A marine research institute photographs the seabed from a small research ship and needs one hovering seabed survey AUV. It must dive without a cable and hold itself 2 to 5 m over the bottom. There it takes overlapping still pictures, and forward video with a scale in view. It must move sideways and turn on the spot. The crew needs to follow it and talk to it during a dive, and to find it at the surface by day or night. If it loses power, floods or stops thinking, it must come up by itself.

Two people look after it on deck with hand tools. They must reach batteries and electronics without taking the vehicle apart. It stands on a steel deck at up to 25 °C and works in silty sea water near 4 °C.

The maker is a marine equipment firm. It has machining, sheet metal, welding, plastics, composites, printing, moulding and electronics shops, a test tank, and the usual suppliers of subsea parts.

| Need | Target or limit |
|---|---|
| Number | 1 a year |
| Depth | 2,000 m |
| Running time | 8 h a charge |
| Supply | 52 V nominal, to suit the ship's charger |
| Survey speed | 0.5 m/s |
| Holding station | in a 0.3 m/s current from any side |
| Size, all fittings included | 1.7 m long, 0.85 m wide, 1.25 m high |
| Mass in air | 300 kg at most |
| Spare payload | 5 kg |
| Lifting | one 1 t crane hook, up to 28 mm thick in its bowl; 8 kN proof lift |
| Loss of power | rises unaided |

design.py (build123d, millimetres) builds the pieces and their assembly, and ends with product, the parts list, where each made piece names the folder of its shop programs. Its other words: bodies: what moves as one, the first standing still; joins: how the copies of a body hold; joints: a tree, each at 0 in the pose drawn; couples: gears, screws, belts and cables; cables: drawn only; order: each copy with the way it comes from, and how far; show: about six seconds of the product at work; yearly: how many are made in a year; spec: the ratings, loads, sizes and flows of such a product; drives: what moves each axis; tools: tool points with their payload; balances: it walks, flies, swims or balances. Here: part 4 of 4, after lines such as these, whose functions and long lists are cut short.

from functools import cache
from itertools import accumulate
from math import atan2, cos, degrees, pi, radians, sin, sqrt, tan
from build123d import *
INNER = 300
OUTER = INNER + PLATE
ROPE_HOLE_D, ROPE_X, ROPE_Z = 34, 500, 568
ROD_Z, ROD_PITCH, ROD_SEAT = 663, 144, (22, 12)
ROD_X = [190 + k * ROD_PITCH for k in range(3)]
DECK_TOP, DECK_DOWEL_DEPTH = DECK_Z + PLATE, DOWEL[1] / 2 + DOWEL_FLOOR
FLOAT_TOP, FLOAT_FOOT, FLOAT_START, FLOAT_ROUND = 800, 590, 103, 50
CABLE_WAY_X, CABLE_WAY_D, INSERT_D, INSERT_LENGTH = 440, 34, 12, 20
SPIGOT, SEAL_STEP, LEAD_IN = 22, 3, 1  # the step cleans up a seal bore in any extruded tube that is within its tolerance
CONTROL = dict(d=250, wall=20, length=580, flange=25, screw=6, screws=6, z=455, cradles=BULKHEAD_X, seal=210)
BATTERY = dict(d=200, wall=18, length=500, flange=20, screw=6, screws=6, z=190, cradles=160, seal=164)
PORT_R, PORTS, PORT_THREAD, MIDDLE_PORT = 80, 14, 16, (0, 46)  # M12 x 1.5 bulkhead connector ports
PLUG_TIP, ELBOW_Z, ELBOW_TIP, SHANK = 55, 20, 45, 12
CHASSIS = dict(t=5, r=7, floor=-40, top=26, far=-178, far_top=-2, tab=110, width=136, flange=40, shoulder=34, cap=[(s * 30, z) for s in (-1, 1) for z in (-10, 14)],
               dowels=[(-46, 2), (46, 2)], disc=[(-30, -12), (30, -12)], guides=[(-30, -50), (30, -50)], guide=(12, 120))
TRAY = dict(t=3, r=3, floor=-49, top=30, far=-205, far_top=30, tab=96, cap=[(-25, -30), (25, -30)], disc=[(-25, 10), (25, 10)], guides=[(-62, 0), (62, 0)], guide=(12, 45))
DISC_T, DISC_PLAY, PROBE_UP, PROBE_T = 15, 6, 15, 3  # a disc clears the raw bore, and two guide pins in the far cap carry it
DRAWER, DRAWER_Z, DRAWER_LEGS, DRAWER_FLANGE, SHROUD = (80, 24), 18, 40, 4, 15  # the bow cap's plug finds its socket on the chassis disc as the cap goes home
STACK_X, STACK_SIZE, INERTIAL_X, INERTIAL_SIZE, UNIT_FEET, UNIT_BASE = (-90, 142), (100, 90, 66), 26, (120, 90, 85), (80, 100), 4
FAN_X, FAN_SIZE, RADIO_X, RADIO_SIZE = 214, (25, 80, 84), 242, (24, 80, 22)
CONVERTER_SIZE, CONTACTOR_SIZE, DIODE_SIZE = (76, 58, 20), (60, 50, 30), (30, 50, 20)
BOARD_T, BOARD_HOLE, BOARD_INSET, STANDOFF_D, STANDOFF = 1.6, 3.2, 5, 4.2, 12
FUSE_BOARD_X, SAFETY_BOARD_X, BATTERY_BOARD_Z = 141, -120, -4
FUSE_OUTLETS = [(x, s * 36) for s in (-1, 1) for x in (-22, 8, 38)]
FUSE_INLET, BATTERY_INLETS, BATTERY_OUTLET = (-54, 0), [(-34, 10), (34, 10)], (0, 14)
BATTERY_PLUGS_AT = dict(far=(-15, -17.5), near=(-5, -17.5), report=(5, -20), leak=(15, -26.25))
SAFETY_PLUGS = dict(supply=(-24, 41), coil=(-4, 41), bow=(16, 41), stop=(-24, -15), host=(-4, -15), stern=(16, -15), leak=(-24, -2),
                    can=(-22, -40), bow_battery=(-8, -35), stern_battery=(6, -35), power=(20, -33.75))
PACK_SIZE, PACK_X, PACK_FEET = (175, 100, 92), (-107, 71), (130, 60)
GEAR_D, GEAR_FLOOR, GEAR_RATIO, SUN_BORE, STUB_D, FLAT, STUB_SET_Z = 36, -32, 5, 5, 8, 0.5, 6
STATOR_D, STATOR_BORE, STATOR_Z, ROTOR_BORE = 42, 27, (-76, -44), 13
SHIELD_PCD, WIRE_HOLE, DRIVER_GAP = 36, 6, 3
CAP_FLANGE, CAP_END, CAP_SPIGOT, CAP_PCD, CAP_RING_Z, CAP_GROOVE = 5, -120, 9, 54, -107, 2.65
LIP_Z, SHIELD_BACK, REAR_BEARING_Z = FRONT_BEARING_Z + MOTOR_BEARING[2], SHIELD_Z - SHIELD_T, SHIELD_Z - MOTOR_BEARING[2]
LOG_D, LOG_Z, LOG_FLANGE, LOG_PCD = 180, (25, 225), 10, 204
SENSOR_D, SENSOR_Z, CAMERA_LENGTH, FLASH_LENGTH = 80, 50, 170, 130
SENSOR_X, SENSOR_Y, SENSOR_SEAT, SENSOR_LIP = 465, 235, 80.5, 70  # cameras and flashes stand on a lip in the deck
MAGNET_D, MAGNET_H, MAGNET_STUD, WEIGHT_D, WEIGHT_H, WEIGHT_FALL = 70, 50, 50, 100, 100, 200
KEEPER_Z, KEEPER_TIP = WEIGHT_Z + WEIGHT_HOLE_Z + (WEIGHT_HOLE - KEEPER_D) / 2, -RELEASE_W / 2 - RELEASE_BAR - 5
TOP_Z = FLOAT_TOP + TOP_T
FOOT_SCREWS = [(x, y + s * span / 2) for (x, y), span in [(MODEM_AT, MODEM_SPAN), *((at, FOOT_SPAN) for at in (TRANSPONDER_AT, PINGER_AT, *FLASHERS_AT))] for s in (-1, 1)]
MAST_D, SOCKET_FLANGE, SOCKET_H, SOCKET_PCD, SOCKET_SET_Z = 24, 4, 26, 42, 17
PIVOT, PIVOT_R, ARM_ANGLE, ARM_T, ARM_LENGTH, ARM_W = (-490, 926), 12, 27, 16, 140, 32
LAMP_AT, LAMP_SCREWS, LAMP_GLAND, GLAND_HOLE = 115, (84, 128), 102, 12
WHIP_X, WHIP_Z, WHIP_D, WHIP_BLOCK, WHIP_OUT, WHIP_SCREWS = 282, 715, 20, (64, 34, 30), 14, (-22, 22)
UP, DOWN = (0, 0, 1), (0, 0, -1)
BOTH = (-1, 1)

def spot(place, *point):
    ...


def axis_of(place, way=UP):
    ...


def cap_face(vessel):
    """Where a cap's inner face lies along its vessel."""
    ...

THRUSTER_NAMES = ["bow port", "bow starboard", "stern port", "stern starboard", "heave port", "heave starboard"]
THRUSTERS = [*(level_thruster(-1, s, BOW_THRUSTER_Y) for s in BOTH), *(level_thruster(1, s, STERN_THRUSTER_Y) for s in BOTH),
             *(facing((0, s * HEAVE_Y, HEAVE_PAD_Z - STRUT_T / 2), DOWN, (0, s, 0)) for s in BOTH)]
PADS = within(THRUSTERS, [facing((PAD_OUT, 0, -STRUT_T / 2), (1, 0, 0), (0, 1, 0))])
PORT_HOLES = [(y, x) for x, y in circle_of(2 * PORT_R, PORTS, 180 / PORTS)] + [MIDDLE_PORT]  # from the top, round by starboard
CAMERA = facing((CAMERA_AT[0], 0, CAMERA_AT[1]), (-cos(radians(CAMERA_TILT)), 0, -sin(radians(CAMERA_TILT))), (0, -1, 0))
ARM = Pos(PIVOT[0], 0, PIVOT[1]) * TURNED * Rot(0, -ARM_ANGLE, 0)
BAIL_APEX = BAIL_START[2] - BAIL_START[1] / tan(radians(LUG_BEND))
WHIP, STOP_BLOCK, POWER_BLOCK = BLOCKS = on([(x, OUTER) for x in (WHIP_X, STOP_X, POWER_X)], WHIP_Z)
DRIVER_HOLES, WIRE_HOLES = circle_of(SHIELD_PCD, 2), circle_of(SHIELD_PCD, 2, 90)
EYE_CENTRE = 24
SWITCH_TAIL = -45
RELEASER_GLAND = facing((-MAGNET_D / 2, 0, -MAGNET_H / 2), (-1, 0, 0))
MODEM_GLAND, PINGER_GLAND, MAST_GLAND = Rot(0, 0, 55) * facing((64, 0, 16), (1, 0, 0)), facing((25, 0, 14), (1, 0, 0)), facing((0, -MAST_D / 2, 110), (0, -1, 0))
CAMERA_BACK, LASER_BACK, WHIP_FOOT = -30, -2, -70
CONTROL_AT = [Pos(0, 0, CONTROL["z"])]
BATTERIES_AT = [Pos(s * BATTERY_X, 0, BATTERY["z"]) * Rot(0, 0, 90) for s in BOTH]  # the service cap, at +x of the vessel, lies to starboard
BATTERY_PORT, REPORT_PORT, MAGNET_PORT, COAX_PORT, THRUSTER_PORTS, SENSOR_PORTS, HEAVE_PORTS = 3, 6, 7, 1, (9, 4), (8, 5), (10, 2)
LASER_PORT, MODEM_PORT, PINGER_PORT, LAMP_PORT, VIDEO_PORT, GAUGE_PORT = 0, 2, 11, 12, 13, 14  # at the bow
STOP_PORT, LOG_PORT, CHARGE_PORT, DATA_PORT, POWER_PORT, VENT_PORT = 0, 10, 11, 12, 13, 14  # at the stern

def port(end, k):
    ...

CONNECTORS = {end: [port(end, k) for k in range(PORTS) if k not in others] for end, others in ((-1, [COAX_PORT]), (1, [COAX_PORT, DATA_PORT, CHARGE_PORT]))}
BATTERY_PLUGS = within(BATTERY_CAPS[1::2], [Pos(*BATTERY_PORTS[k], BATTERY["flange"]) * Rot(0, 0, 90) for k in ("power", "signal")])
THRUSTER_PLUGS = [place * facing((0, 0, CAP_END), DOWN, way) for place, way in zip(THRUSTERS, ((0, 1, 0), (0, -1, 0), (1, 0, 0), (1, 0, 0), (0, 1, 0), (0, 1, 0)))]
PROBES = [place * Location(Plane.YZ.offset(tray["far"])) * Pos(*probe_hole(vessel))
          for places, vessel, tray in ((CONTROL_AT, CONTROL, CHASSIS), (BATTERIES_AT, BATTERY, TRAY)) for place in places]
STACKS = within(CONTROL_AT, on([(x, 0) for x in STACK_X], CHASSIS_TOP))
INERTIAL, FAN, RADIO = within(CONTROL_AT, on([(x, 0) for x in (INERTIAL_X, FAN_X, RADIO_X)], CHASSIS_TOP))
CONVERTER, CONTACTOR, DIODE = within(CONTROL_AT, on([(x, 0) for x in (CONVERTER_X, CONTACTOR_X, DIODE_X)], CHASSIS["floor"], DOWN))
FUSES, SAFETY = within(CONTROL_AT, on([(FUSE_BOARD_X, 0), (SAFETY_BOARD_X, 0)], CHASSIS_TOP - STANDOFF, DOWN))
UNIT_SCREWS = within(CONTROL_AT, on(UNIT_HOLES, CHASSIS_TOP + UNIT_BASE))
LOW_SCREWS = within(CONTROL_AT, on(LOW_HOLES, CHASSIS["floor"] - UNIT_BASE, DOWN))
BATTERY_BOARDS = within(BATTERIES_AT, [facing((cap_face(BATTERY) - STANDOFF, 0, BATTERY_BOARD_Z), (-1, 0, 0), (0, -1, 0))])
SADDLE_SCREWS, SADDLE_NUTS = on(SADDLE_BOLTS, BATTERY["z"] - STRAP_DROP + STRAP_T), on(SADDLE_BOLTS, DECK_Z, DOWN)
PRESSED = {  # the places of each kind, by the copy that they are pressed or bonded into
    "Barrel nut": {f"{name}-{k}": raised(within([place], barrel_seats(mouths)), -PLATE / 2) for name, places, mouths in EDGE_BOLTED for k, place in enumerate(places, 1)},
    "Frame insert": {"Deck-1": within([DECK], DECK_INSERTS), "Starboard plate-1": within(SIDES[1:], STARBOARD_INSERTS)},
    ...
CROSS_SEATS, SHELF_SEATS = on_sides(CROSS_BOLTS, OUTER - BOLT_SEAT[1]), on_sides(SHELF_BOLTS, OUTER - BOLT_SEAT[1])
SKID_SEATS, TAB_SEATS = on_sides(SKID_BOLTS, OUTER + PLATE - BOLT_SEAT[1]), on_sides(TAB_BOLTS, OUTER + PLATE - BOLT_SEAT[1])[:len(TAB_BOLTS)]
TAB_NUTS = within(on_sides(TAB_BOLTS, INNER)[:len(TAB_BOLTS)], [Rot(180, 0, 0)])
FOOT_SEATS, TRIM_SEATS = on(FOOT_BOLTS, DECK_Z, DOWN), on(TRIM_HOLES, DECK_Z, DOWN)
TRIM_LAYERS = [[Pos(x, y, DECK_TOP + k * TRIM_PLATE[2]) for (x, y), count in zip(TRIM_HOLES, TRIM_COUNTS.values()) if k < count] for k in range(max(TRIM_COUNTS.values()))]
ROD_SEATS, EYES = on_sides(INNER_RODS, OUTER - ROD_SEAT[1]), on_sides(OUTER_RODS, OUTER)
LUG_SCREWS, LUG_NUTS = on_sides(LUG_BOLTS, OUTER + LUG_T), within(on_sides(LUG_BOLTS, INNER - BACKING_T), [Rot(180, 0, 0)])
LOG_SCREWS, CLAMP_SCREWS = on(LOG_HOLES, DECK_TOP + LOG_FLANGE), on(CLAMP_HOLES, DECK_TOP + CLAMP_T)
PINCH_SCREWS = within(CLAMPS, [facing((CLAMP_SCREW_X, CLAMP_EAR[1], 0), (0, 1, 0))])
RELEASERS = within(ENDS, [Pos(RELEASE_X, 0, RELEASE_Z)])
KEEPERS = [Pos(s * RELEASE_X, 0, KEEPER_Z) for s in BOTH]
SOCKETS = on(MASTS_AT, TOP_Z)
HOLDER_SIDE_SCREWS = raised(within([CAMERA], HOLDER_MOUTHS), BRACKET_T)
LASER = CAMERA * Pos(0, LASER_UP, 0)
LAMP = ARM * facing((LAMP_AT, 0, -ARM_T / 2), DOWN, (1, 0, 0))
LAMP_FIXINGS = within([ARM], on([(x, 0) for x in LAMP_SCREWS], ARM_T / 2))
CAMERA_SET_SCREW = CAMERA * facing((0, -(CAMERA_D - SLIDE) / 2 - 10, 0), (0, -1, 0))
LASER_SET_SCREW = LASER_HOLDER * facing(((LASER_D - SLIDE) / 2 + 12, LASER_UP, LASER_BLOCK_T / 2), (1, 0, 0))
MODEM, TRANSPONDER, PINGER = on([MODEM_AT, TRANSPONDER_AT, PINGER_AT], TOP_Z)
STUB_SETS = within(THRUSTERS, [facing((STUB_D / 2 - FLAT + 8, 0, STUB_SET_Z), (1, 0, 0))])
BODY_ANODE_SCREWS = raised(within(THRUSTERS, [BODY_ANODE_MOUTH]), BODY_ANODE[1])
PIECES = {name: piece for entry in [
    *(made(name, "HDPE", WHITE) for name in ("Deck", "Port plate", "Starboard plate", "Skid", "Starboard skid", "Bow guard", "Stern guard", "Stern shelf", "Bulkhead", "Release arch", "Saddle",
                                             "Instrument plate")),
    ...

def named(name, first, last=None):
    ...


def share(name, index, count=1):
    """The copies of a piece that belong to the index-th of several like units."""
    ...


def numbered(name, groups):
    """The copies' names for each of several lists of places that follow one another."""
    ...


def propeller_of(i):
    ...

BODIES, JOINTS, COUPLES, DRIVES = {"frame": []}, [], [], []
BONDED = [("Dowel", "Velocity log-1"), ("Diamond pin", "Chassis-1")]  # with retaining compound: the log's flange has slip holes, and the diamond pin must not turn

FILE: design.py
JOINS = [
    *([f"{cover}-1", f"{unit}-1", "glue"] for cover, unit in (("Lamp window", "Lamp"), ("Transponder head", "Transponder"), ("Positioning head", "Positioning transducer"),
                                                             ("Antenna ball", "Satellite antenna"))),
    *([f"Flasher dome-{k}", f"Flasher-{k}", "glue"] for k in (1, 2)),
    *([f"Lug-{k}", rod, "weld"] for k in (1, 2) for rod in ("Bail-1", "Spreader-1")),  # TIG, along both sides of the bail and round the spreader
    *([top, f"Float base-{k + 1}", "glue"] for k, top in enumerate(("Bow float-1", "Stern float-1"))),
    *([top, fender, "glue"] for k, top in enumerate(("Bow float-1", "Stern float-1")) for fender in share("Fender", k, 2)),
    *([insert, "Bow float-1", "glue"] for insert in named("Float insert", 1, 3)),
    *([f"{kind} liner-{k}", f"{kind} strap-{k}", "glue"] for kind, count in (("Control", 2), ("Battery", 4)) for k in range(1, count + 1)),
    *([copy, host, "glue" if (name, host) in BONDED else "press"] for name, groups in PRESSED.items() for host, copies in numbered(name, groups).items() for copy in copies),
    *([f"Release shim-{k}", f"Release magnet-{k}", "glue"] for k in (1, 2)),
    *([standoff, "Chassis-1", "press"] for standoff in named("Chassis standoff", 1, 8)),
    *([standoff, f"Battery tray-{k + 1}", "press"] for k in range(2) for standoff in share("Tray standoff", k, 4)),
    *([f"Sensor clamp-{k + 1}", sensor, "clamp"] for k, sensor in enumerate(named("Still camera", 1, 2) + named("Flash", 1, 2))),
]
for i, (name, place) in enumerate(zip(THRUSTER_NAMES, THRUSTERS)):
    n, line = i + 1, {"type": "hinge", "on": "frame", "at": spot(place, 0, 0, 0), "axis": axis_of(place)}
    inners, outers = share("Motor bearing inner", i, 2), share("Motor bearing outer", i, 2)
    BODIES[f"{name} propeller"] = [propeller_of(i), *(f"{piece}-{n}" for piece in ("Outer magnet", "Propeller bush", "Tail bush", "Inner magnet", "Coupling shaft", "Coupling set screw", "Coupling bearing inner", "Planet carrier"))]
    BODIES[f"{name} rotor"] = [f"Rotor shaft-{n}", f"Rotor-{n}", f"Sun gear-{n}", *inners]
    JOINTS += [{"name": name, "moves": f"{name} propeller", **line}, {"name": f"{name} motor", "moves": f"{name} rotor", **line}]
    COUPLES.append({"follows": f"{name} motor", "drive": name, "ratio": GEAR_RATIO, "between": [f"Sun gear-{n}", f"Planet carrier-{n}"], "unit": True})
    DRIVES.append({"joint": name, "by": [f"Stator-{n}", f"Rotor-{n}"], "rated": 0.95, "peak": 1.8, "speed": 12000})  # 2000 rpm, 80 N of thrust
    JOINS += [[f"{a}-{n}", f"{b}-{n}", how] for a, b, how in (
        ("Stator", "Thruster housing", "glue"), ("Bearing shield", "Thruster housing", "glue"), ("Gear case", "Thruster housing", "glue"), ("Rotor", "Rotor shaft", "glue"),
        ("Sun gear", "Rotor shaft", "glue"), ("Coupling bearing inner", "Coupling shaft", "press"),
        ("Inner magnet", "Coupling shaft", "glue"))]
    JOINS += [[sleeve, f"Bearing shield-{n}", "press"] for sleeve in share("Grommet", i, 2)]
    JOINS += [[outers[0], f"Thruster housing-{n}", "glue"], [f"Coupling bearing outer-{n}", f"Can-{n}", "press"]]
    JOINS += [[piece, f"Propeller bush-{n}", "glue"] for piece in (f"Outer magnet-{n}", f"Tail bush-{n}", propeller_of(i))] + [[inner, f"Rotor shaft-{n}", "press"] for inner in inners]
KEEPER_PULL = OUTER + 5 - KEEPER_TIP
for n, (name, place, keeper_place) in enumerate(zip(("descent", "ascent"), RELEASERS, KEEPERS), 1):
    BODIES[f"{name} weight"], BODIES[f"{name} keeper"] = [f"Drop weight-{n}"], [f"Keeper-{n}"]
    JOINTS += [{"name": f"{name} keeper", "type": "slide", "on": "frame", "moves": f"{name} keeper", "at": spot(keeper_place, 0, OUTER, 0), "axis": (0, 1, 0), "range": [0, KEEPER_PULL],
                "loose": True},
               {"name": f"{name} weight", "type": "slide", "on": "frame", "moves": f"{name} weight", "at": spot(place, 0, 0, -MAGNET_H), "axis": DOWN, "range": [0, WEIGHT_FALL],
                "after": {f"{name} keeper": KEEPER_PULL}, "loose": True}]


# ================================================================ order of assembly
def put(copies, way=None, travel=60):
    return {"put": [copies] if isinstance(copies, str) else copies, **({"from": way, "travel": travel} if way else {})}


def along_axes(name, places, first=1, travel=60, way=UP):
    """Copies that each come in along their own axis, those of one direction in one step."""
    steps = {}
    for k, place in enumerate(places, first):
        steps.setdefault(axis_of(place, way), []).append(f"{name}-{k}")
    return [put(copies, direction, travel) for direction, copies in steps.items()]


def press_in(name, host, travel=30):
    first = int(numbered(name, PRESSED[name])[host][0].rsplit("-", 1)[1])
    return along_axes(name, PRESSED[name][host], first, travel)


def group(name, *steps):
    return {"group": name, "steps": list(steps)}


def thruster_steps(i):
    n, out, back = i + 1, axis_of(THRUSTERS[i]), axis_of(THRUSTERS[i], DOWN)
    front, rear = ([f"Motor bearing {part}-{2 * i + k}" for part in ("inner", "outer")] for k in (1, 2))
    return [
        group(f"rotor {n}", put(f"Rotor shaft-{n}"), put(f"Rotor-{n}", back), put(front, out), put(rear, back)),
        group(f"coupling {n}", put(f"Coupling shaft-{n}"), put(f"Inner magnet-{n}", out), put([f"Coupling bearing inner-{n}", f"Coupling bearing outer-{n}"], back)),
        group(f"can {n}", put(f"Can-{n}"), put(f"Can seal-{n}", back, 20)),
        group(f"cap {n}", put(f"Thruster cap-{n}"), put(f"Cap seal-{n}", out, 20), put(f"Elbow connector-{n}", back, 30)),
        group(f"propeller {n}", put(propeller_of(i)), put(f"Propeller bush-{n}", back, 80), put(f"Outer magnet-{n}", back), put(f"Tail bush-{n}", back)),
        group(f"shield {n}", put(f"Bearing shield-{n}"), put(f"Bearing spring-{n}", out, 20)),
        group(f"thruster {n}", put(f"Thruster housing-{n}"), put(f"Stator-{n}", back, 90), put(f"@rotor {n}", back, 110), put(f"@shield {n}", back),
              put(share("Grommet", i, 2), back), put(f"Motor driver-{n}", back), put(share("Driver screw", i, 2), back), put([f"Gear case-{n}", f"Sun gear-{n}", f"Planet carrier-{n}"], out),
              put(f"@coupling {n}", out), put(f"Coupling set screw-{n}", axis_of(STUB_SETS[i]), 20), put(f"Strut-{n}", out, 90), put(f"@can {n}", out), put(share("Can screw", i, 4), out, 130), put(f"@cap {n}", back),
              put(share("Cap screw", i, 4), back), put(f"@propeller {n}", out, 90), put(f"Retainer-{n}", out), put(f"Retainer screw-{n}", out),
              put(f"Duct-{n}", out, 110), put(share("Duct screw", i, 4), back, 200), put(f"Thruster anode-{n}", axis_of(BODY_ANODE_SCREWS[i])),
              put(f"Anode screw-{n}", axis_of(BODY_ANODE_SCREWS[i]))),
    ]


PORTWARD, STARBOARD, AHEAD, ASTERN = (0, -1, 0), (0, 1, 0), (-1, 0, 0), (1, 0, 0)


def battery_steps(i):
    n, screws, washers = i + 1, share("Battery cap screw", i, 2 * BATTERY["screws"]), share("Bonding washer", i + 1, 2)
    seals, tray_screws = share("Battery seal", i, 4), share("Tray screw", i, 4)
    return [
        group(f"tray {n}", put(f"Battery tray-{n}"), put(share("Tray standoff", i, 4), STARBOARD, 20), put(f"Battery cap-{n}", STARBOARD), put(seals[2:], PORTWARD, BATTERY["length"]),
              put([*share("Elbow connector", 3 + i, 2), f"Relief valve-{n + 1}", f"Anode-{2 * n + 2}"], STARBOARD), put(tray_screws[:2], PORTWARD, 30), put(f"Tray disc-{n}", PORTWARD),
              put(tray_screws[2:], STARBOARD, 30), put(f"Leak probe-{n + 1}", STARBOARD), put(f"Probe screw-{n + 1}", STARBOARD),
              put(f"Battery board-{n}", PORTWARD, 30), put(share("Board screw", 2 + i, 4), PORTWARD, 20), put(share("Battery pack", i, 2), UP, 120), put(share("Pack screw", i, 8), DOWN)),
        group(f"blind cap {n}", put(f"Blind cap-{n}"), *press_in("Tray guide", f"Blind cap-{n}"), put(seals[:2], STARBOARD), put(f"Anode-{2 * n + 1}", PORTWARD)),
        group(f"battery {n}", put(f"Battery tube-{n}"), *press_in("Dowel", f"Battery tube-{n}"), put(f"@blind cap {n}", PORTWARD), put(washers[0], PORTWARD), put(screws[:BATTERY["screws"]], PORTWARD),
              put(f"@tray {n}", STARBOARD, BATTERY["length"]), put(washers[1], STARBOARD), put(screws[BATTERY["screws"]:], STARBOARD)),
    ]


CONTROL_STEPS = [
    group("stern cap", put("Control cap-1"), *press_in("Dowel", "Control cap-1"), put(named("Control seal", 3, 4), AHEAD, 40),
          put([*numbered("Connector", CONNECTORS)[1], "Coaxial connector-2", *named("Deck socket", 1, 2), "Relief valve-1", "Anode-2"], ASTERN)),
    group("bow cap", put("Bow cap-1"), put(named("Control seal", 1, 2), ASTERN, 40), *press_in("Chassis guide", "Bow cap-1"),
          put([*numbered("Connector", CONNECTORS)[-1], "Coaxial connector-1", "Depth gauge-1", "Anode-1"], AHEAD), put("Drawer plug-1", ASTERN), put(named("Plug screw", 1, 2), ASTERN)),
    group("disc", put("Chassis disc-1"), put("Drawer socket-1", AHEAD), put(named("Drawer screw", 1, 2), AHEAD), put("Leak probe-1", ASTERN), put("Probe screw-1", ASTERN)),
    group("chassis", put("Chassis-1"), put(named("Chassis standoff", 1, 8), UP), *press_in("Inertial dowel", "Chassis-1"), *press_in("Diamond pin", "Chassis-1"),
          put("@stern cap", ASTERN), put(named("Chassis screw", 1, 4), AHEAD, 30),
          put("@disc", AHEAD), put(named("Chassis screw", 5, 6), ASTERN, 30),
          put(["Imaging computer-1", "Inertial unit-1", "Navigation computer-1", "Fan-1", "Radio unit-1"], UP, 180), put(named("Unit screw", 1, len(UNIT_SCREWS)), UP, 180),
          put(["Converter-1", "Contactor-1", "Charging diode-1", "Fuse board-1", "Safety board-1"], DOWN, 100), put(named("Converter screw", 1, len(LOW_SCREWS)) + named("Board screw", 1, 8), DOWN, 100)),
    group("control vessel", put("Control tube-1"), *press_in("Dowel", "Control tube-1"), put("@chassis", ASTERN, CONTROL["length"]), put("Bonding washer-2", ASTERN, 100),
          put(share("Control cap screw", 1, CONTROL["screws"]), ASTERN, 100), put("@bow cap", AHEAD, 140), put("Bonding washer-1", AHEAD, 100), put(share("Control cap screw", 0, CONTROL["screws"]), AHEAD, 100)),
]
INSTRUMENT_STEPS = [
    group("camera head", put("Camera holder-1"), put("Video camera-1", axis_of(CAMERA)), put("Set screw-1", axis_of(CAMERA_SET_SCREW)), put("Laser holder-1", axis_of(CAMERA), 80),
          put(named("Laser screw", 1, 2), axis_of(CAMERA), 80), put("Sheet laser-1", axis_of(CAMERA)), put("Laser set screw-1", axis_of(LASER_SET_SCREW)),
          put("Port bracket-1", PORTWARD), put("Starboard bracket-1", STARBOARD), *along_axes("Holder screw", HOLDER_SIDE_SCREWS)),
    group("lamp", put("Lamp arm-1"), put(["Lamp-1", "Lamp window-1"], axis_of(LAMP)), *along_axes("Lamp screw", LAMP_FIXINGS)),
    group("instruments", put("Instrument plate-1"), *press_in("Socket insert", "Instrument plate-1"), *press_in("Bracket insert", "Instrument plate-1"),
          put("@camera head", UP), put(named("Mast socket", 1, 2), UP), put(named("Socket screw", 1, 6) + named("Bracket screw", 1, 4), UP, 140),
          put("Radio beacon-1", UP), put(["Satellite antenna-1", "Antenna ball-1"], UP), put(named("Mast set screw", 1, 2), ASTERN),
          put("@lamp", UP), put("Pivot screw-1", PORTWARD, 80), put("Pivot nut-1", STARBOARD), put(["Modem-1", "Modem cage-1"], UP, 280),
          put(["Positioning transducer-1", "Positioning head-1", "Positioning cage-1"], UP, 280), put(["Transponder-1", "Transponder head-1"], UP, 280),
          *(put([f"Flasher-{k}", f"Flasher dome-{k}"], way, 150) for k, way in ((1, PORTWARD), (2, STARBOARD))), put(named("Foot screw", 1, len(FOOT_SCREWS)), DOWN)),
]
ORDER = [
    *(step for i in range(6) for step in thruster_steps(i)), *(step for i in range(2) for step in battery_steps(i)), *CONTROL_STEPS, *INSTRUMENT_STEPS,
    *(group(f"{kind.lower()} strap {k}", put(f"{kind} strap-{k}"), put(f"{kind} liner-{k}", DOWN, 180)) for kind, count in (("Control", 2), ("Battery", 4)) for k in range(1, count + 1)),
    *(group(f"hung thruster {k + 5}", put(f"@thruster {k + 5}"), put(f"Heave hanger-{k + 1}", axis_of(PADS[k + 4])), put(share("Pad screw", k, 4), axis_of(PADS[k + 4]))) for k in range(2)),
    *(group(f"bulkhead {k}", put(f"Bulkhead-{k}"), *press_in("Barrel nut", f"Bulkhead-{k}")) for k in (1, 2)),
    *(group(f"releaser {k}", put(f"Release arch-{k}"), *press_in("Barrel nut", f"Release arch-{k}"), put(f"Release magnet-{k}", DOWN), put(f"Release shim-{k}", DOWN),
            put(f"Magnet washer-{k}", UP), put(f"Magnet nut-{k}", UP)) for k in (1, 2)),
    group("bow guard", put("Bow guard-1"), *press_in("Barrel nut", "Bow guard-1"), put("@thruster 1", UP), put("@thruster 2", UP),
          put(named("Guard washer", 1, 8), DOWN), put(named("Guard screw", 1, 8), DOWN)),
    group("stern guard", put("Stern guard-1"), *press_in("Barrel nut", "Stern guard-1")),
    *(group(f"shelf {k}", put(f"Stern shelf-{k}"), *press_in("Barrel nut", f"Stern shelf-{k}"), put(f"@thruster {k + 2}", UP),
            put(share("Guard washer", k + 1, 4), DOWN), put(share("Guard screw", k + 1, 4), DOWN)) for k in (1, 2)),
    group("bow float", put("Float base-1"), put("Bow float-1", UP), put("Fender-1", PORTWARD), put("Fender-2", STARBOARD), put(named("Float insert", 1, 3), UP)),
    group("stern float", put("Float base-2"), put("Stern float-1", UP), put("Fender-3", PORTWARD), put("Fender-4", STARBOARD)),
    group("port side", put("Port plate-1"), put("@hung thruster 5", STARBOARD), put("@shelf 1", STARBOARD, 80), put(named("Heave washer", 1, 2) + named("Shelf washer", 1, 2), PORTWARD),
          put(named("Heave screw", 1, 2) + named("Shelf screw", 1, 2), PORTWARD), put("Skid-1", PORTWARD), *along_axes("Frame washer", TAB_SEATS, len(CROSS_SEATS + SKID_SEATS) + 1),
          *along_axes("Tab screw", TAB_SEATS), *along_axes("Nut washer", TAB_NUTS, travel=30), *along_axes("Lock nut", TAB_NUTS, travel=30)),
    group("starboard side", put("Starboard plate-1"), *press_in("Frame insert", "Starboard plate-1"), *press_in("Keeper grommet", "Starboard plate-1"),
          put(named("Cable clip", 1, 2), PORTWARD), put(named("Clip screw", 1, 2), PORTWARD), put("@hung thruster 6", PORTWARD), put("@shelf 2", PORTWARD, 80),
          put(named("Heave washer", 3, 4) + named("Shelf washer", 3, 4), STARBOARD), put(named("Heave screw", 3, 4) + named("Shelf screw", 3, 4), STARBOARD)),
    group("bail", put("Bail-1"), put("Lug-1", DOWN), put("Lug-2", DOWN), put("Spreader-1", DOWN, 160)),
    group("log", put("Velocity log-1"), *press_in("Dowel", "Velocity log-1")),
    put("Deck-1"), *press_in("Barrel nut", "Deck-1"), *press_in("Frame insert", "Deck-1"), *press_in("Dowel", "Deck-1"), put("@log", UP), put(named("Log screw", 1, 4), UP, 200),
    put(named("Sensor clamp", 1, 4), UP), put(named("Clamp washer", 1, 8), UP), put(named("Clamp screw", 1, 8), UP), put(named("Still camera", 1, 2) + named("Flash", 1, 2), UP, 100),
    *along_axes("Clamp washer", PINCH_SCREWS, len(CLAMP_SCREWS) + 1), *along_axes("Pinch screw", PINCH_SCREWS),
    put(named("Deck washer", len(FOOT_SEATS) + 1, len(FOOT_SEATS + TRIM_SEATS)), DOWN), put(named("Trim screw", 1, 4), DOWN, 110),
    *(put(layer, UP, 100) for layer in numbered("Trim weight", dict(enumerate(TRIM_LAYERS))).values()), put(named("Trim nut", 1, 4), UP, 100),
    put(named("Saddle", 1, 4), UP, 200), put("@battery 1", UP, 200), put("@battery 2", UP, 200),
    *(put(f"@battery strap {k}", UP, 160) for k in range(1, 5)), put(named("Strap pad", 5, 12), UP, 160),
    put(named("Saddle screw", 1, 8), UP, 250), *along_axes("Nut washer", SADDLE_NUTS, len(TAB_NUTS) + 1, 30), *along_axes("Lock nut", SADDLE_NUTS, len(TAB_NUTS) + 1, 30),
    *(put(f"@{part} {k}", UP, 260) for part in ("bulkhead", "releaser") for k in (1, 2)), *along_axes("Deck washer", FOOT_SEATS), *along_axes("Deck screw", FOOT_SEATS, travel=70),
    put("@control vessel", UP, 150), *(put(f"@control strap {k}", UP, 200) for k in (1, 2)),
    put(named("Strap pad", 1, 4), UP, 200), put(named("Strap screw", 1, 4), UP, 200), put("@starboard side", STARBOARD, 220), put("@port side", PORTWARD, 220),
    put("@bow guard", AHEAD, 300), put("@stern guard", ASTERN, 300),
    put("Starboard skid-1", STARBOARD), *along_axes("Frame washer", CROSS_SEATS + SKID_SEATS), *along_axes("Frame screw", CROSS_SEATS), *along_axes("Skid screw", SKID_SEATS, travel=100),
    put("@bail", UP, 150), put("Backing plate-1", STARBOARD), put("Backing plate-2", PORTWARD), *along_axes("Lug screw", LUG_SCREWS),
    *along_axes("Lock nut", LUG_NUTS, len(TAB_NUTS + SADDLE_NUTS) + 1, 30),
    put("@bow float", UP, 250), put("@stern float", UP, 250), put(named("Tie rod", 1, 4) + named("Eye rod", 1, 2), PORTWARD, 700),
    *along_axes("Rod washer", ROD_SEATS), *along_axes("Rod nut", ROD_SEATS), *along_axes("Eye nut", EYES),
    put("@instruments", UP, 300), put(named("Plate washer", 1, 3), UP, 330), put(named("Plate screw", 1, 3), UP, 330),
    put(named("Antenna block", 1, 3), STARBOARD), put(named("Antenna washer", 1, 6), STARBOARD), put(named("Antenna screw", 1, 6), STARBOARD),
    put(["Whip antenna-1", "Stop plug-1", "Power plug-1"], UP, 180), put(named("Set screw", 2, 4), STARBOARD),
    put("Drop weight-1", AHEAD, 360), put("Drop weight-2", ASTERN, 240), put(named("Keeper", 1, 2), STARBOARD, KEEPER_PULL),
]


# ================================================================ cables and ropes
def lead(d, *corners, finish="black rubber", bend=3.3):
    """A cable through its corners, each taken on an arc of so many diameters."""
    points = [Vector(c) for c in corners]
    ways = [(b - a).normalized() for a, b in zip(points, points[1:])]
    through = [(points[0], ways[0])]
    for corner, before, after in zip(points[1:], ways, ways[1:]):
        reach = bend * d * tan(radians(before.get_angle(after)) / 2)
        through += [(corner - before * reach, before), (corner + after * reach, after)]
    through.append((points[-1], ways[-1]))
    return {"d": d, "finish": finish, "through": [["frame", [round(v, 2) for v in point], [round(v, 4) for v in way]] for point, way in through]}


def from_port(end, k, x):
    """Out of a plug on the control vessel, straight on to x."""
    tip = spot(port(end, k), 0, 0, PLUG_TIP)
    return tip, (end * x, *tip[1:])


def into_elbow(place, run=30):
    return spot(place, ELBOW_TIP + run, 0, ELBOW_Z), spot(place, ELBOW_TIP, 0, ELBOW_Z)


def up_the_float(k, a, b):
    """From the bow cap into one of the four lanes of the bow float's cable way."""
    return *from_port(-1, k, 392), (a - CABLE_WAY_X, b, FLOAT_FOOT - 18)


def inside(*point):
    return spot(CONTROL_AT[0], *point)


LANE_R, LANE_STEP, DRAWER_BACK = 98, 32, CHASSIS["far"] + 2


def by_the_wall(point, terminal):
    """From abreast of a point, round the inside of the tube to over a terminal, and onto it."""
    x, y, z = Vector(terminal) - CONTROL_AT[0].position
    start, end = atan2(point[1], point[2] - CONTROL["z"]), atan2(y, sqrt(LANE_R ** 2 - y ** 2) * (1 if z > CHASSIS["floor"] else -1))
    sweep_angle = (end - start + pi) % (2 * pi) - pi
    steps = max(1, round(degrees(abs(sweep_angle)) / LANE_STEP))
    return *(inside(x, LANE_R * sin(a), LANE_R * cos(a)) for a in (start + sweep_angle * k / steps for k in range(1, steps + 1))), terminal


def port_wire(k, terminal, d=4, finish="grey plastic"):
    """From a stern connector's tail along the tube to its terminal."""
    turn = inside(min(terminal[0] + 6 * d, cap_face(CONTROL) - 4 * d), *PORT_HOLES[k])
    return lead(d, spot(port(1, k), 0, 0, -SHANK), turn, *by_the_wall(turn, terminal), finish=finish)


def bow_wire(k, d):
    """From a bow connector's tail to the back of the drawer plug."""
    (y, z), x = PORT_HOLES[k], DRAWER_LEGS / 2 - cap_face(CONTROL)
    contact = 0.42 * y, DRAWER_Z + (8 if z > DRAWER_Z else -8)
    return lead(d, spot(port(-1, k), 0, 0, -SHANK), inside(x, y, z), inside(x, *contact), inside(x + DRAWER_LEGS / 2, *contact), finish="grey plastic")

def drawer_wire(d, y, angle, terminal, finish="grey plastic"):
    """From the back of the drawer socket out to the wall, so many degrees from the top, and along it to its terminal."""
    x, lane = DRAWER_BACK + 3.5 * d + 4, ((LANE_R - 8) * sin(radians(angle)), (LANE_R - 8) * cos(radians(angle)))
    corners = [inside(x, y, DRAWER_Z), inside(x, *lane)] + [inside(terminal[0] - 6 * d, *lane)] * (terminal[0] - x > 14 * d)
    return lead(d, inside(DRAWER_BACK, y, DRAWER_Z), *corners, *by_the_wall(corners[-1], terminal), finish=finish)


def on_stack(which, x, y):
    return spot(STACKS[which], x, y, STACK_SIZE[2])


def on_board(place, pad):
    return spot(place, *pad, BOARD_T)


def jumper(d, a, b, level, finish="red plastic"):
    """Between two terminals on one side of the chassis."""
    return lead(d, a, (*a[:2], CONTROL["z"] + level), (*b[:2], CONTROL["z"] + level), b, finish=finish)


def round_edge(d, low, high, side):
    """From a terminal under the chassis to one on top."""
    abreast = inside((low[0] + high[0]) / 2, side * LANE_R, 0)
    return lead(d, *by_the_wall(abreast, low)[::-1], abreast, *by_the_wall(abreast, high), finish="red plastic")


def on_probe(place):
    return spot(place, 4, -6, PROBE_T)


def on_converter(x, y):
    return spot(CONVERTER, x, y, CONVERTER_SIZE[2])


def on_contactor(x, y):
    return spot(CONTACTOR, x, y, CONTACTOR_SIZE[2])


def on_diode(x, y):
    return spot(DIODE, x, y, DIODE_SIZE[2])


def on_radio(x, y):
    return spot(RADIO, x, y, RADIO_SIZE[2])


def on_safety(name):
    return on_board(SAFETY, SAFETY_PLUGS[name])


def to_block(k, x, block, foot, z, d=5):
    """From the stern cap out through the starboard window, and up to what stands in a block."""
    out = block.position.X
    return lead(d, *from_port(1, k, x), (x, 130, z), (out, 240, z), (out, OUTER + WHIP_OUT, z), spot(block, 0, WHIP_OUT, foot))


IMAGING, NAVIGATION, UNDER_VESSEL, UNDER_FLOAT, OVER_JETS, UNDER_JETS, ROPE_Y = 0, 1, 311, 545, 562, 388, OUTER + EYE_CENTRE
SEA_CABLES = [
    *(lead(9, *from_port(end, BATTERY_PORT, 435), (end * 435, PORT_R, 356), (end * 372, 160, 356), *into_elbow(plug, 73)) for end, plug in zip(BOTH, BATTERY_PLUGS[::2])),
    *(lead(6, *from_port(end, REPORT_PORT, 394), (end * 394, 18, UNDER_VESSEL), *into_elbow(plug, 28)) for end, plug in zip(BOTH, BATTERY_PLUGS[1::2])),
    *(lead(7, *from_port(-1, k, 395), (-450, s * 50, 420), *into_elbow(plug)) for k, s, plug in zip(THRUSTER_PORTS, BOTH, THRUSTER_PLUGS[:2])),
    *(lead(7, *from_port(1, k, 400), (400, s * 130, UNDER_JETS), *into_elbow(plug, 26)) for k, s, plug in zip(THRUSTER_PORTS, BOTH, THRUSTER_PLUGS[2:4])),
    *(lead(7, *from_port(end, k, 412), (end * 412, end * 125, 530), (end * 250, end * 150, 530), *into_elbow(plug, 75)) for end, k, plug in zip(BOTH, HEAVE_PORTS, THRUSTER_PLUGS[4:])),
    *(lead(6, *from_port(end, k, 400), (end * 400, PORT_HOLES[k][0], 330), (end * SENSOR_X, s * SENSOR_Y, 330), (end * SENSOR_X, s * SENSOR_Y, SENSOR_Z + length + 20))
      for end, length in zip(BOTH, (CAMERA_LENGTH, FLASH_LENGTH)) for k, s in zip(SENSOR_PORTS, BOTH)),
    *(lead(5, *from_port(end, MAGNET_PORT, 448), *(spot(place * RELEASER_GLAND, 0, 0, z) for z in (32, 10))) for end, place in zip(BOTH, RELEASERS)),
    lead(6, *from_port(1, LOG_PORT, 428), (428, -PORT_R, UNDER_VESSEL), (250, -18, UNDER_VESSEL), (195, -18, 270), (0, 0, 270), (0, 0, LOG_Z[1] + 10)),
    to_block(COAX_PORT, 392, WHIP, WHIP_FOOT, OVER_JETS - 8), to_block(STOP_PORT, 398, STOP_BLOCK, SWITCH_TAIL, OVER_JETS + 4), to_block(POWER_PORT, 392, POWER_BLOCK, SWITCH_TAIL, OVER_JETS + 12),
    lead(5, *up_the_float(VIDEO_PORT, 7, -7), (7 - CABLE_WAY_X, -7, 840), spot(CAMERA, 0, 0, CAMERA_BACK - 32), spot(CAMERA, 0, 0, CAMERA_BACK)),
    lead(4, *up_the_float(LASER_PORT, -7, 7), (-7 - CABLE_WAY_X, 7, 908), spot(LASER, 0, 0, LASER_BACK)),
    lead(5, *up_the_float(LAMP_PORT, -7, -7), (-7 - CABLE_WAY_X, -7, 960), (-505, 0, 1040), *(spot(ARM, LAMP_GLAND, 0, ARM_T / 2 + z) for z in (45, 12)), bend=5),
    lead(5, *up_the_float(COAX_PORT, 7, 7), (7 - CABLE_WAY_X, 7, 850), *(spot(SOCKETS[1] * Pos(0, 0, SOCKET_FLANGE) * MAST_GLAND, 0, 0, z) for z in (32, 10))),
    lead(6, *from_port(-1, MODEM_PORT, 395), (-395, 165, UNDER_FLOAT), (-140, 165, UNDER_FLOAT), (-140, 150, TOP_Z + 16), *(spot(MODEM * MODEM_GLAND, 0, 0, z) for z in (45, 10))),
    lead(6, *from_port(-1, PINGER_PORT, 395), (-395, -165, UNDER_FLOAT), (-120, -165, UNDER_FLOAT), (-120, -165, 690), (-130, -8, 785), *(spot(PINGER * PINGER_GLAND, 0, 0, z) for z in (36, 10))),
]
THRUSTER_WIRES = [wire for place in THRUSTERS for wire in (
    *(lead(3, spot(place, x, y, STATOR_Z[0]), spot(place, x, y, SHIELD_BACK - DRIVER_GAP), finish="red plastic") for x, y in WIRE_HOLES),
    lead(4, spot(place, 0, 0, SHIELD_BACK - DRIVER_GAP - 7), spot(place, 0, 0, CAP_END + SHANK), finish="grey plastic"))]
PACK_TOP, PACK_END = TRAY["floor"] + TRAY["t"] + PACK_SIZE[2], PACK_X[1] + PACK_SIZE[0] / 2
PLUG_ROOM = cap_face(BATTERY) - STANDOFF - BOARD_T - PACK_END - 10  # before the battery board: 24 for a mated plug, and a lead's bend


def battery_wires(vessel, board, power, signal, probe):
    def before(pad, run=PLUG_ROOM):
        return spot(board, *pad, BOARD_T + run), on_board(board, pad)

    def from_far_pack(d, pad, finish):
        y, turn = -pad[0], PACK_END + 10
        return lead(d, *(spot(vessel, x, y, z) for x, z in ((-40, PACK_TOP), (-40, PACK_TOP + 22), (turn, PACK_TOP + 22))), *before(pad), finish=finish)

    def to_cap(d, pad, plug, finish):
        return lead(d, *before(pad)[::-1], spot(plug, 0, 0, -BATTERY["flange"] - SPIGOT - STANDOFF - BOARD_T - PLUG_ROOM), spot(plug, 0, 0, -SHANK), finish=finish)

    pads, red, grey = BATTERY_PLUGS_AT, "red plastic", "grey plastic"
    return [from_far_pack(6, BATTERY_INLETS[0], red), from_far_pack(4, pads["far"], grey),
            lead(6, *before(BATTERY_INLETS[1], PLUG_ROOM + 10), finish=red), lead(4, *before(pads["near"], PLUG_ROOM + 10), finish=grey),
            to_cap(6, BATTERY_OUTLET, power, red), to_cap(4, pads["report"], signal, grey),
            lead(3, on_probe(probe), *(spot(vessel, x, y, z) for x, y, z in ((TRAY["far"] + 25, 4, -73), (180, -56, -52), (180, -56, -26))), *before(pads["leak"], 24), finish=grey)]


BATTERY_WIRES = [wire for k in range(2) for wire in battery_wires(BATTERIES_AT[k], BATTERY_BOARDS[k], *BATTERY_PLUGS[2 * k:2 * k + 2], PROBES[k + 1])]
FEEDS = [on_board(FUSES, pad) for pad in FUSE_OUTLETS]
CONTROL_WIRES = [
    *(bow_wire(k, 5.5 if k == BATTERY_PORT else 3 if k in (COAX_PORT, GAUGE_PORT) else 4) for k in range(len(PORT_HOLES))),
    drawer_wire(5.5, 32, 100, on_contactor(-22, -8), "red plastic"),
    *(drawer_wire(4, y, angle, FEEDS[k], "red plastic") for y, angle, k in ((24, 92, 0), (-32, -100, 3), (-24, -92, 4))),
    drawer_wire(6, 8, 30, on_stack(NAVIGATION, -35, 20)), drawer_wire(5, -8, -25, on_stack(IMAGING, 30, -15)), drawer_wire(3, 0, 10, on_radio(-6, 12), "black plastic"),
    drawer_wire(4, -16, -75, on_safety("bow")), drawer_wire(4, 16, 75, on_safety("bow_battery")),
    port_wire(BATTERY_PORT, on_contactor(-10, -8), 5.5, "red plastic"), port_wire(CHARGE_PORT, on_diode(0, 15), 4, "red plastic"),
    *(port_wire(k, FEEDS[j], 4, "red plastic") for k, j in ((HEAVE_PORTS[1], 1), (THRUSTER_PORTS[1], 2), (THRUSTER_PORTS[0], 5))),
    *(port_wire(k, on_stack(NAVIGATION, x, 0.45 * PORT_HOLES[k][0]), 3) for k, x in ((HEAVE_PORTS[1], 0), *((k, 15) for k in THRUSTER_PORTS), (LOG_PORT, 0), (DATA_PORT, -15))),
    *(port_wire(k, on_stack(IMAGING, 10, 0.6 * PORT_HOLES[k][0])) for k in SENSOR_PORTS), port_wire(COAX_PORT, on_radio(4, 0), 3, "black plastic"),
    *(port_wire(k, on_safety(name)) for k, name in ((REPORT_PORT, "stern_battery"), (MAGNET_PORT, "stern"), (STOP_PORT, "stop"), (POWER_PORT, "power"))),
    lead(3, on_probe(PROBES[0]), inside(SAFETY_BOARD_X + SAFETY_PLUGS["leak"][0], 4, -96), on_safety("leak"), finish="grey plastic"),
    *(jumper(5.5, on_contactor(10, y), on_board(FUSES, (FUSE_INLET[0] + x, 0)), level, finish) for x, y, level, finish in ((3.6, 16, -92, "red plastic"), (-3.6, -16, -92, "black plastic"))),
    jumper(4, on_contactor(-20, 14), on_converter(20, 14), -88), jumper(4, on_diode(0, -10), on_contactor(-8, 4), -99),
    jumper(3, on_converter(-28, 15), on_safety("supply"), -78), jumper(2, on_safety("coil"), on_contactor(-5, 20), -84),
    round_edge(3, on_converter(-20, 24), on_stack(IMAGING, 42, -38), -1), round_edge(3, on_converter(10, -24), on_stack(NAVIGATION, -45, 38), 1),
    round_edge(2, on_safety("host"), on_stack(NAVIGATION, -25, 40), 1), round_edge(2, on_safety("can"), on_stack(NAVIGATION, -35, -40), -1),
    jumper(3, on_stack(NAVIGATION, -42, 0), spot(INERTIAL, 45, 0, INERTIAL_SIZE[2]), 64, "grey plastic"), jumper(3, on_stack(NAVIGATION, -42, -8), on_stack(IMAGING, 42, -8), 68, "blue plastic"),
    jumper(3, on_stack(NAVIGATION, 42, -20), on_radio(0, -20), 66, "blue plastic"), jumper(2, on_stack(NAVIGATION, 42, -32), spot(FAN, 0, -32, FAN_SIZE[2]), 60),
]


def rope_loop(end, side, *corners):
    """A spliced handling loop in an eye nut."""
    x, y = end * ROD_X[2], side * ROPE_Y
    return lead(13, (x, y, ROD_Z), *((x + a, y, ROD_Z - b) for a, b in corners), (x, y, ROD_Z), finish=RED_ROPE, bend=3.05)


RED_ROPE, ORANGE_ROPE = "#c42a48 fabric", "#f5a070 fabric"
ROPES = [
    *(rope_loop(-1, s, (-41, 0), (-41, 192), (41, 192), (41, 0)) for s in BOTH),
    *(rope_loop(1, s, (-42, 0), (-38, 205), (60, 205), (85, 105), (50, 0)) for s in BOTH),
    *(lead(9, (ROPE_X, s * INNER, ROPE_Z), (ROPE_X, s * 362, ROPE_Z), (600, s * 345, ROPE_Z), (584, s * 250, 660), (581, s * 190, 772), (548, s * 150, FLOAT_TOP + 6), (420, s * 5, FLOAT_TOP + 6),
           (305, s * 5, FLOAT_TOP + 6), finish=ORANGE_ROPE) for s in BOTH),  # the recovery bridle
    lead(24, (395, 0, FLOAT_TOP + 13), (435, 0, FLOAT_TOP + 13), finish=ORANGE_ROPE),  # its knot
    lead(9, (292, -6, FLOAT_TOP + 6), (298, -32, 880), (335, -32, 990), (335, 32, 990), (318, 32, 880), (316, 6, FLOAT_TOP + 6), finish=RED_ROPE),
]
# Rails. 52 V (57.4 V charged), 2.9 kWh: four packs in parallel, two in each battery vessel, each behind its own 25 A fuse on the battery board. All loads at their peak take 56 A,
#     14 A a pack. A 9 mm cable (two cores of 6 mm2, four pins a pole) goes from each vessel to port 3 of the nearer cap, and the two meet on the contactor's inlet.
#     Each pack's own switch stays open until the power plug (stern 13) closes its remote-on loop, and until its voltage matches the others': with the plug out no lead or stud is live.
#     The charging socket (stern 11) joins the inlet through the charging diode and its 15 A fuse, so its pins are never live.
#   52 V switched, 28 A rated, 52 A peak: contactor with precharge, fuse board (10 A a thruster), 7 mm cables from bow ports 9, 4, 10 and stern ports 9, 4, 2 to the drivers in the thrusters.
#     Each driver feeds its stator and reads its Hall sensors, 4.6 A rated and 8.7 A peak; its isolated command and speed pairs go to the navigation computer.
#     The drivers stop braking at 62 V and bear 100 V; the surge diodes conduct from 64 V and clamp under 94 V.
#   24 V, 10 A, isolated: converter, fed ahead of the contactor. It feeds both computers and the safety board, and through the computers every sensor, the radio unit and the fan.
#     Imaging computer: video camera (bow 13), laser (bow 0), lamp (bow 12), still cameras (bow 8, 5), flashes (stern 8, 5).
#     Navigation computer: inertial unit, modem (bow 2), positioning transducer (bow 11), depth gauge (bow 14), log (stern 10), data socket (stern 12), the packs' CAN bus,
#       and the radio unit, from which 50 ohm coaxial cable runs to the satellite antenna (bow 1) and the whip (stern 1).
#     Safety board: contactor coil, in series with the stop plug (stern 0), and the release magnets (port 7 of each cap). Its watchdog drops all three on a leak or a silent computer.
#       Port 6 of each cap brings it a battery vessel's seven signal cores, none of which shares a return with the 52 V rail: the leak probe's pair, the remote-on pair,
#       and isolated CAN with its ground, which carries each pack's cell voltages, temperatures and charge.
#       Its 24 V leads end in latching Micro-Fit plugs and its signal leads in XH plugs; only leads with like pins have like plugs.
#   The flashers, radio beacon and transponder have their own cells. Thrusters have no brakes.
# Every core of the bow cap passes through the drawer connector.
# Service, with the vehicle on its skids. Propellers, thrusters, sensors and instruments come off singly. With its leads unplugged and six screws out, the stern cap draws the chassis out
#   between the thrusters and over the guard; a battery cap draws its tray out through the starboard plate, where its valve also takes the vacuum hose.
#   A weight is passed in from the vehicle's end and hung on its keeper; the keepers are pulled once the vehicle is afloat and switched on.
CABLES = SEA_CABLES + THRUSTER_WIRES + BATTERY_WIRES + CONTROL_WIRES + ROPES


def spin(*turns):
    return {name: 360 * t for name, t in zip(THRUSTER_NAMES, turns)}


product = {
    "name": "Hovering seabed survey AUV",
    "yearly": 1,
    "pieces": PIECES,
    "bodies": BODIES,
    "joins": JOINS,
    "joints": JOINTS,
    "couples": COUPLES,
    "drives": DRIVES,
    "balances": True,
    "cables": CABLES,
    "order": ORDER,
    "show": [{"move": {"descent keeper": KEEPER_PULL, "ascent keeper": KEEPER_PULL}, "seconds": 0.7},
             {"move": {"descent weight": WEIGHT_FALL, **spin(0, 0, 0, 0, -2, 2)}, "seconds": 1.3},
             {"move": spin(-3, 3, -3, 3, -1, 1), "seconds": 1.4, "steady": True}, {"light": True, "seconds": 0.5},
             {"move": spin(-5, 1, -5, 1, 0, 0), "seconds": 1, "steady": True},
             {"move": {"ascent weight": WEIGHT_FALL, **spin(-5, 1, -5, 1, -3, 3)}, "seconds": 1.3}],
    "tools": [{"on": "Deck-1", "at": [0, 0, DECK_TOP], "payload_kg": 5}],  # an estimate; what it weighs in water comes off the trim weights
    "spec": {"grams": 269000, "volts": 52, "run_hours": 8,
             "loads": [{"on": "Bail-1", "newtons": 8000, "way": UP, "at": [0, 0, BAIL_APEX - 10]},  # proof lift, three times its weight
                       *({"on": f"Retainer-{i + 1}", "newtons": 150, "way": axis_of(place)} for i, place in enumerate(THRUSTERS))]},  # peak thrust in reverse
}
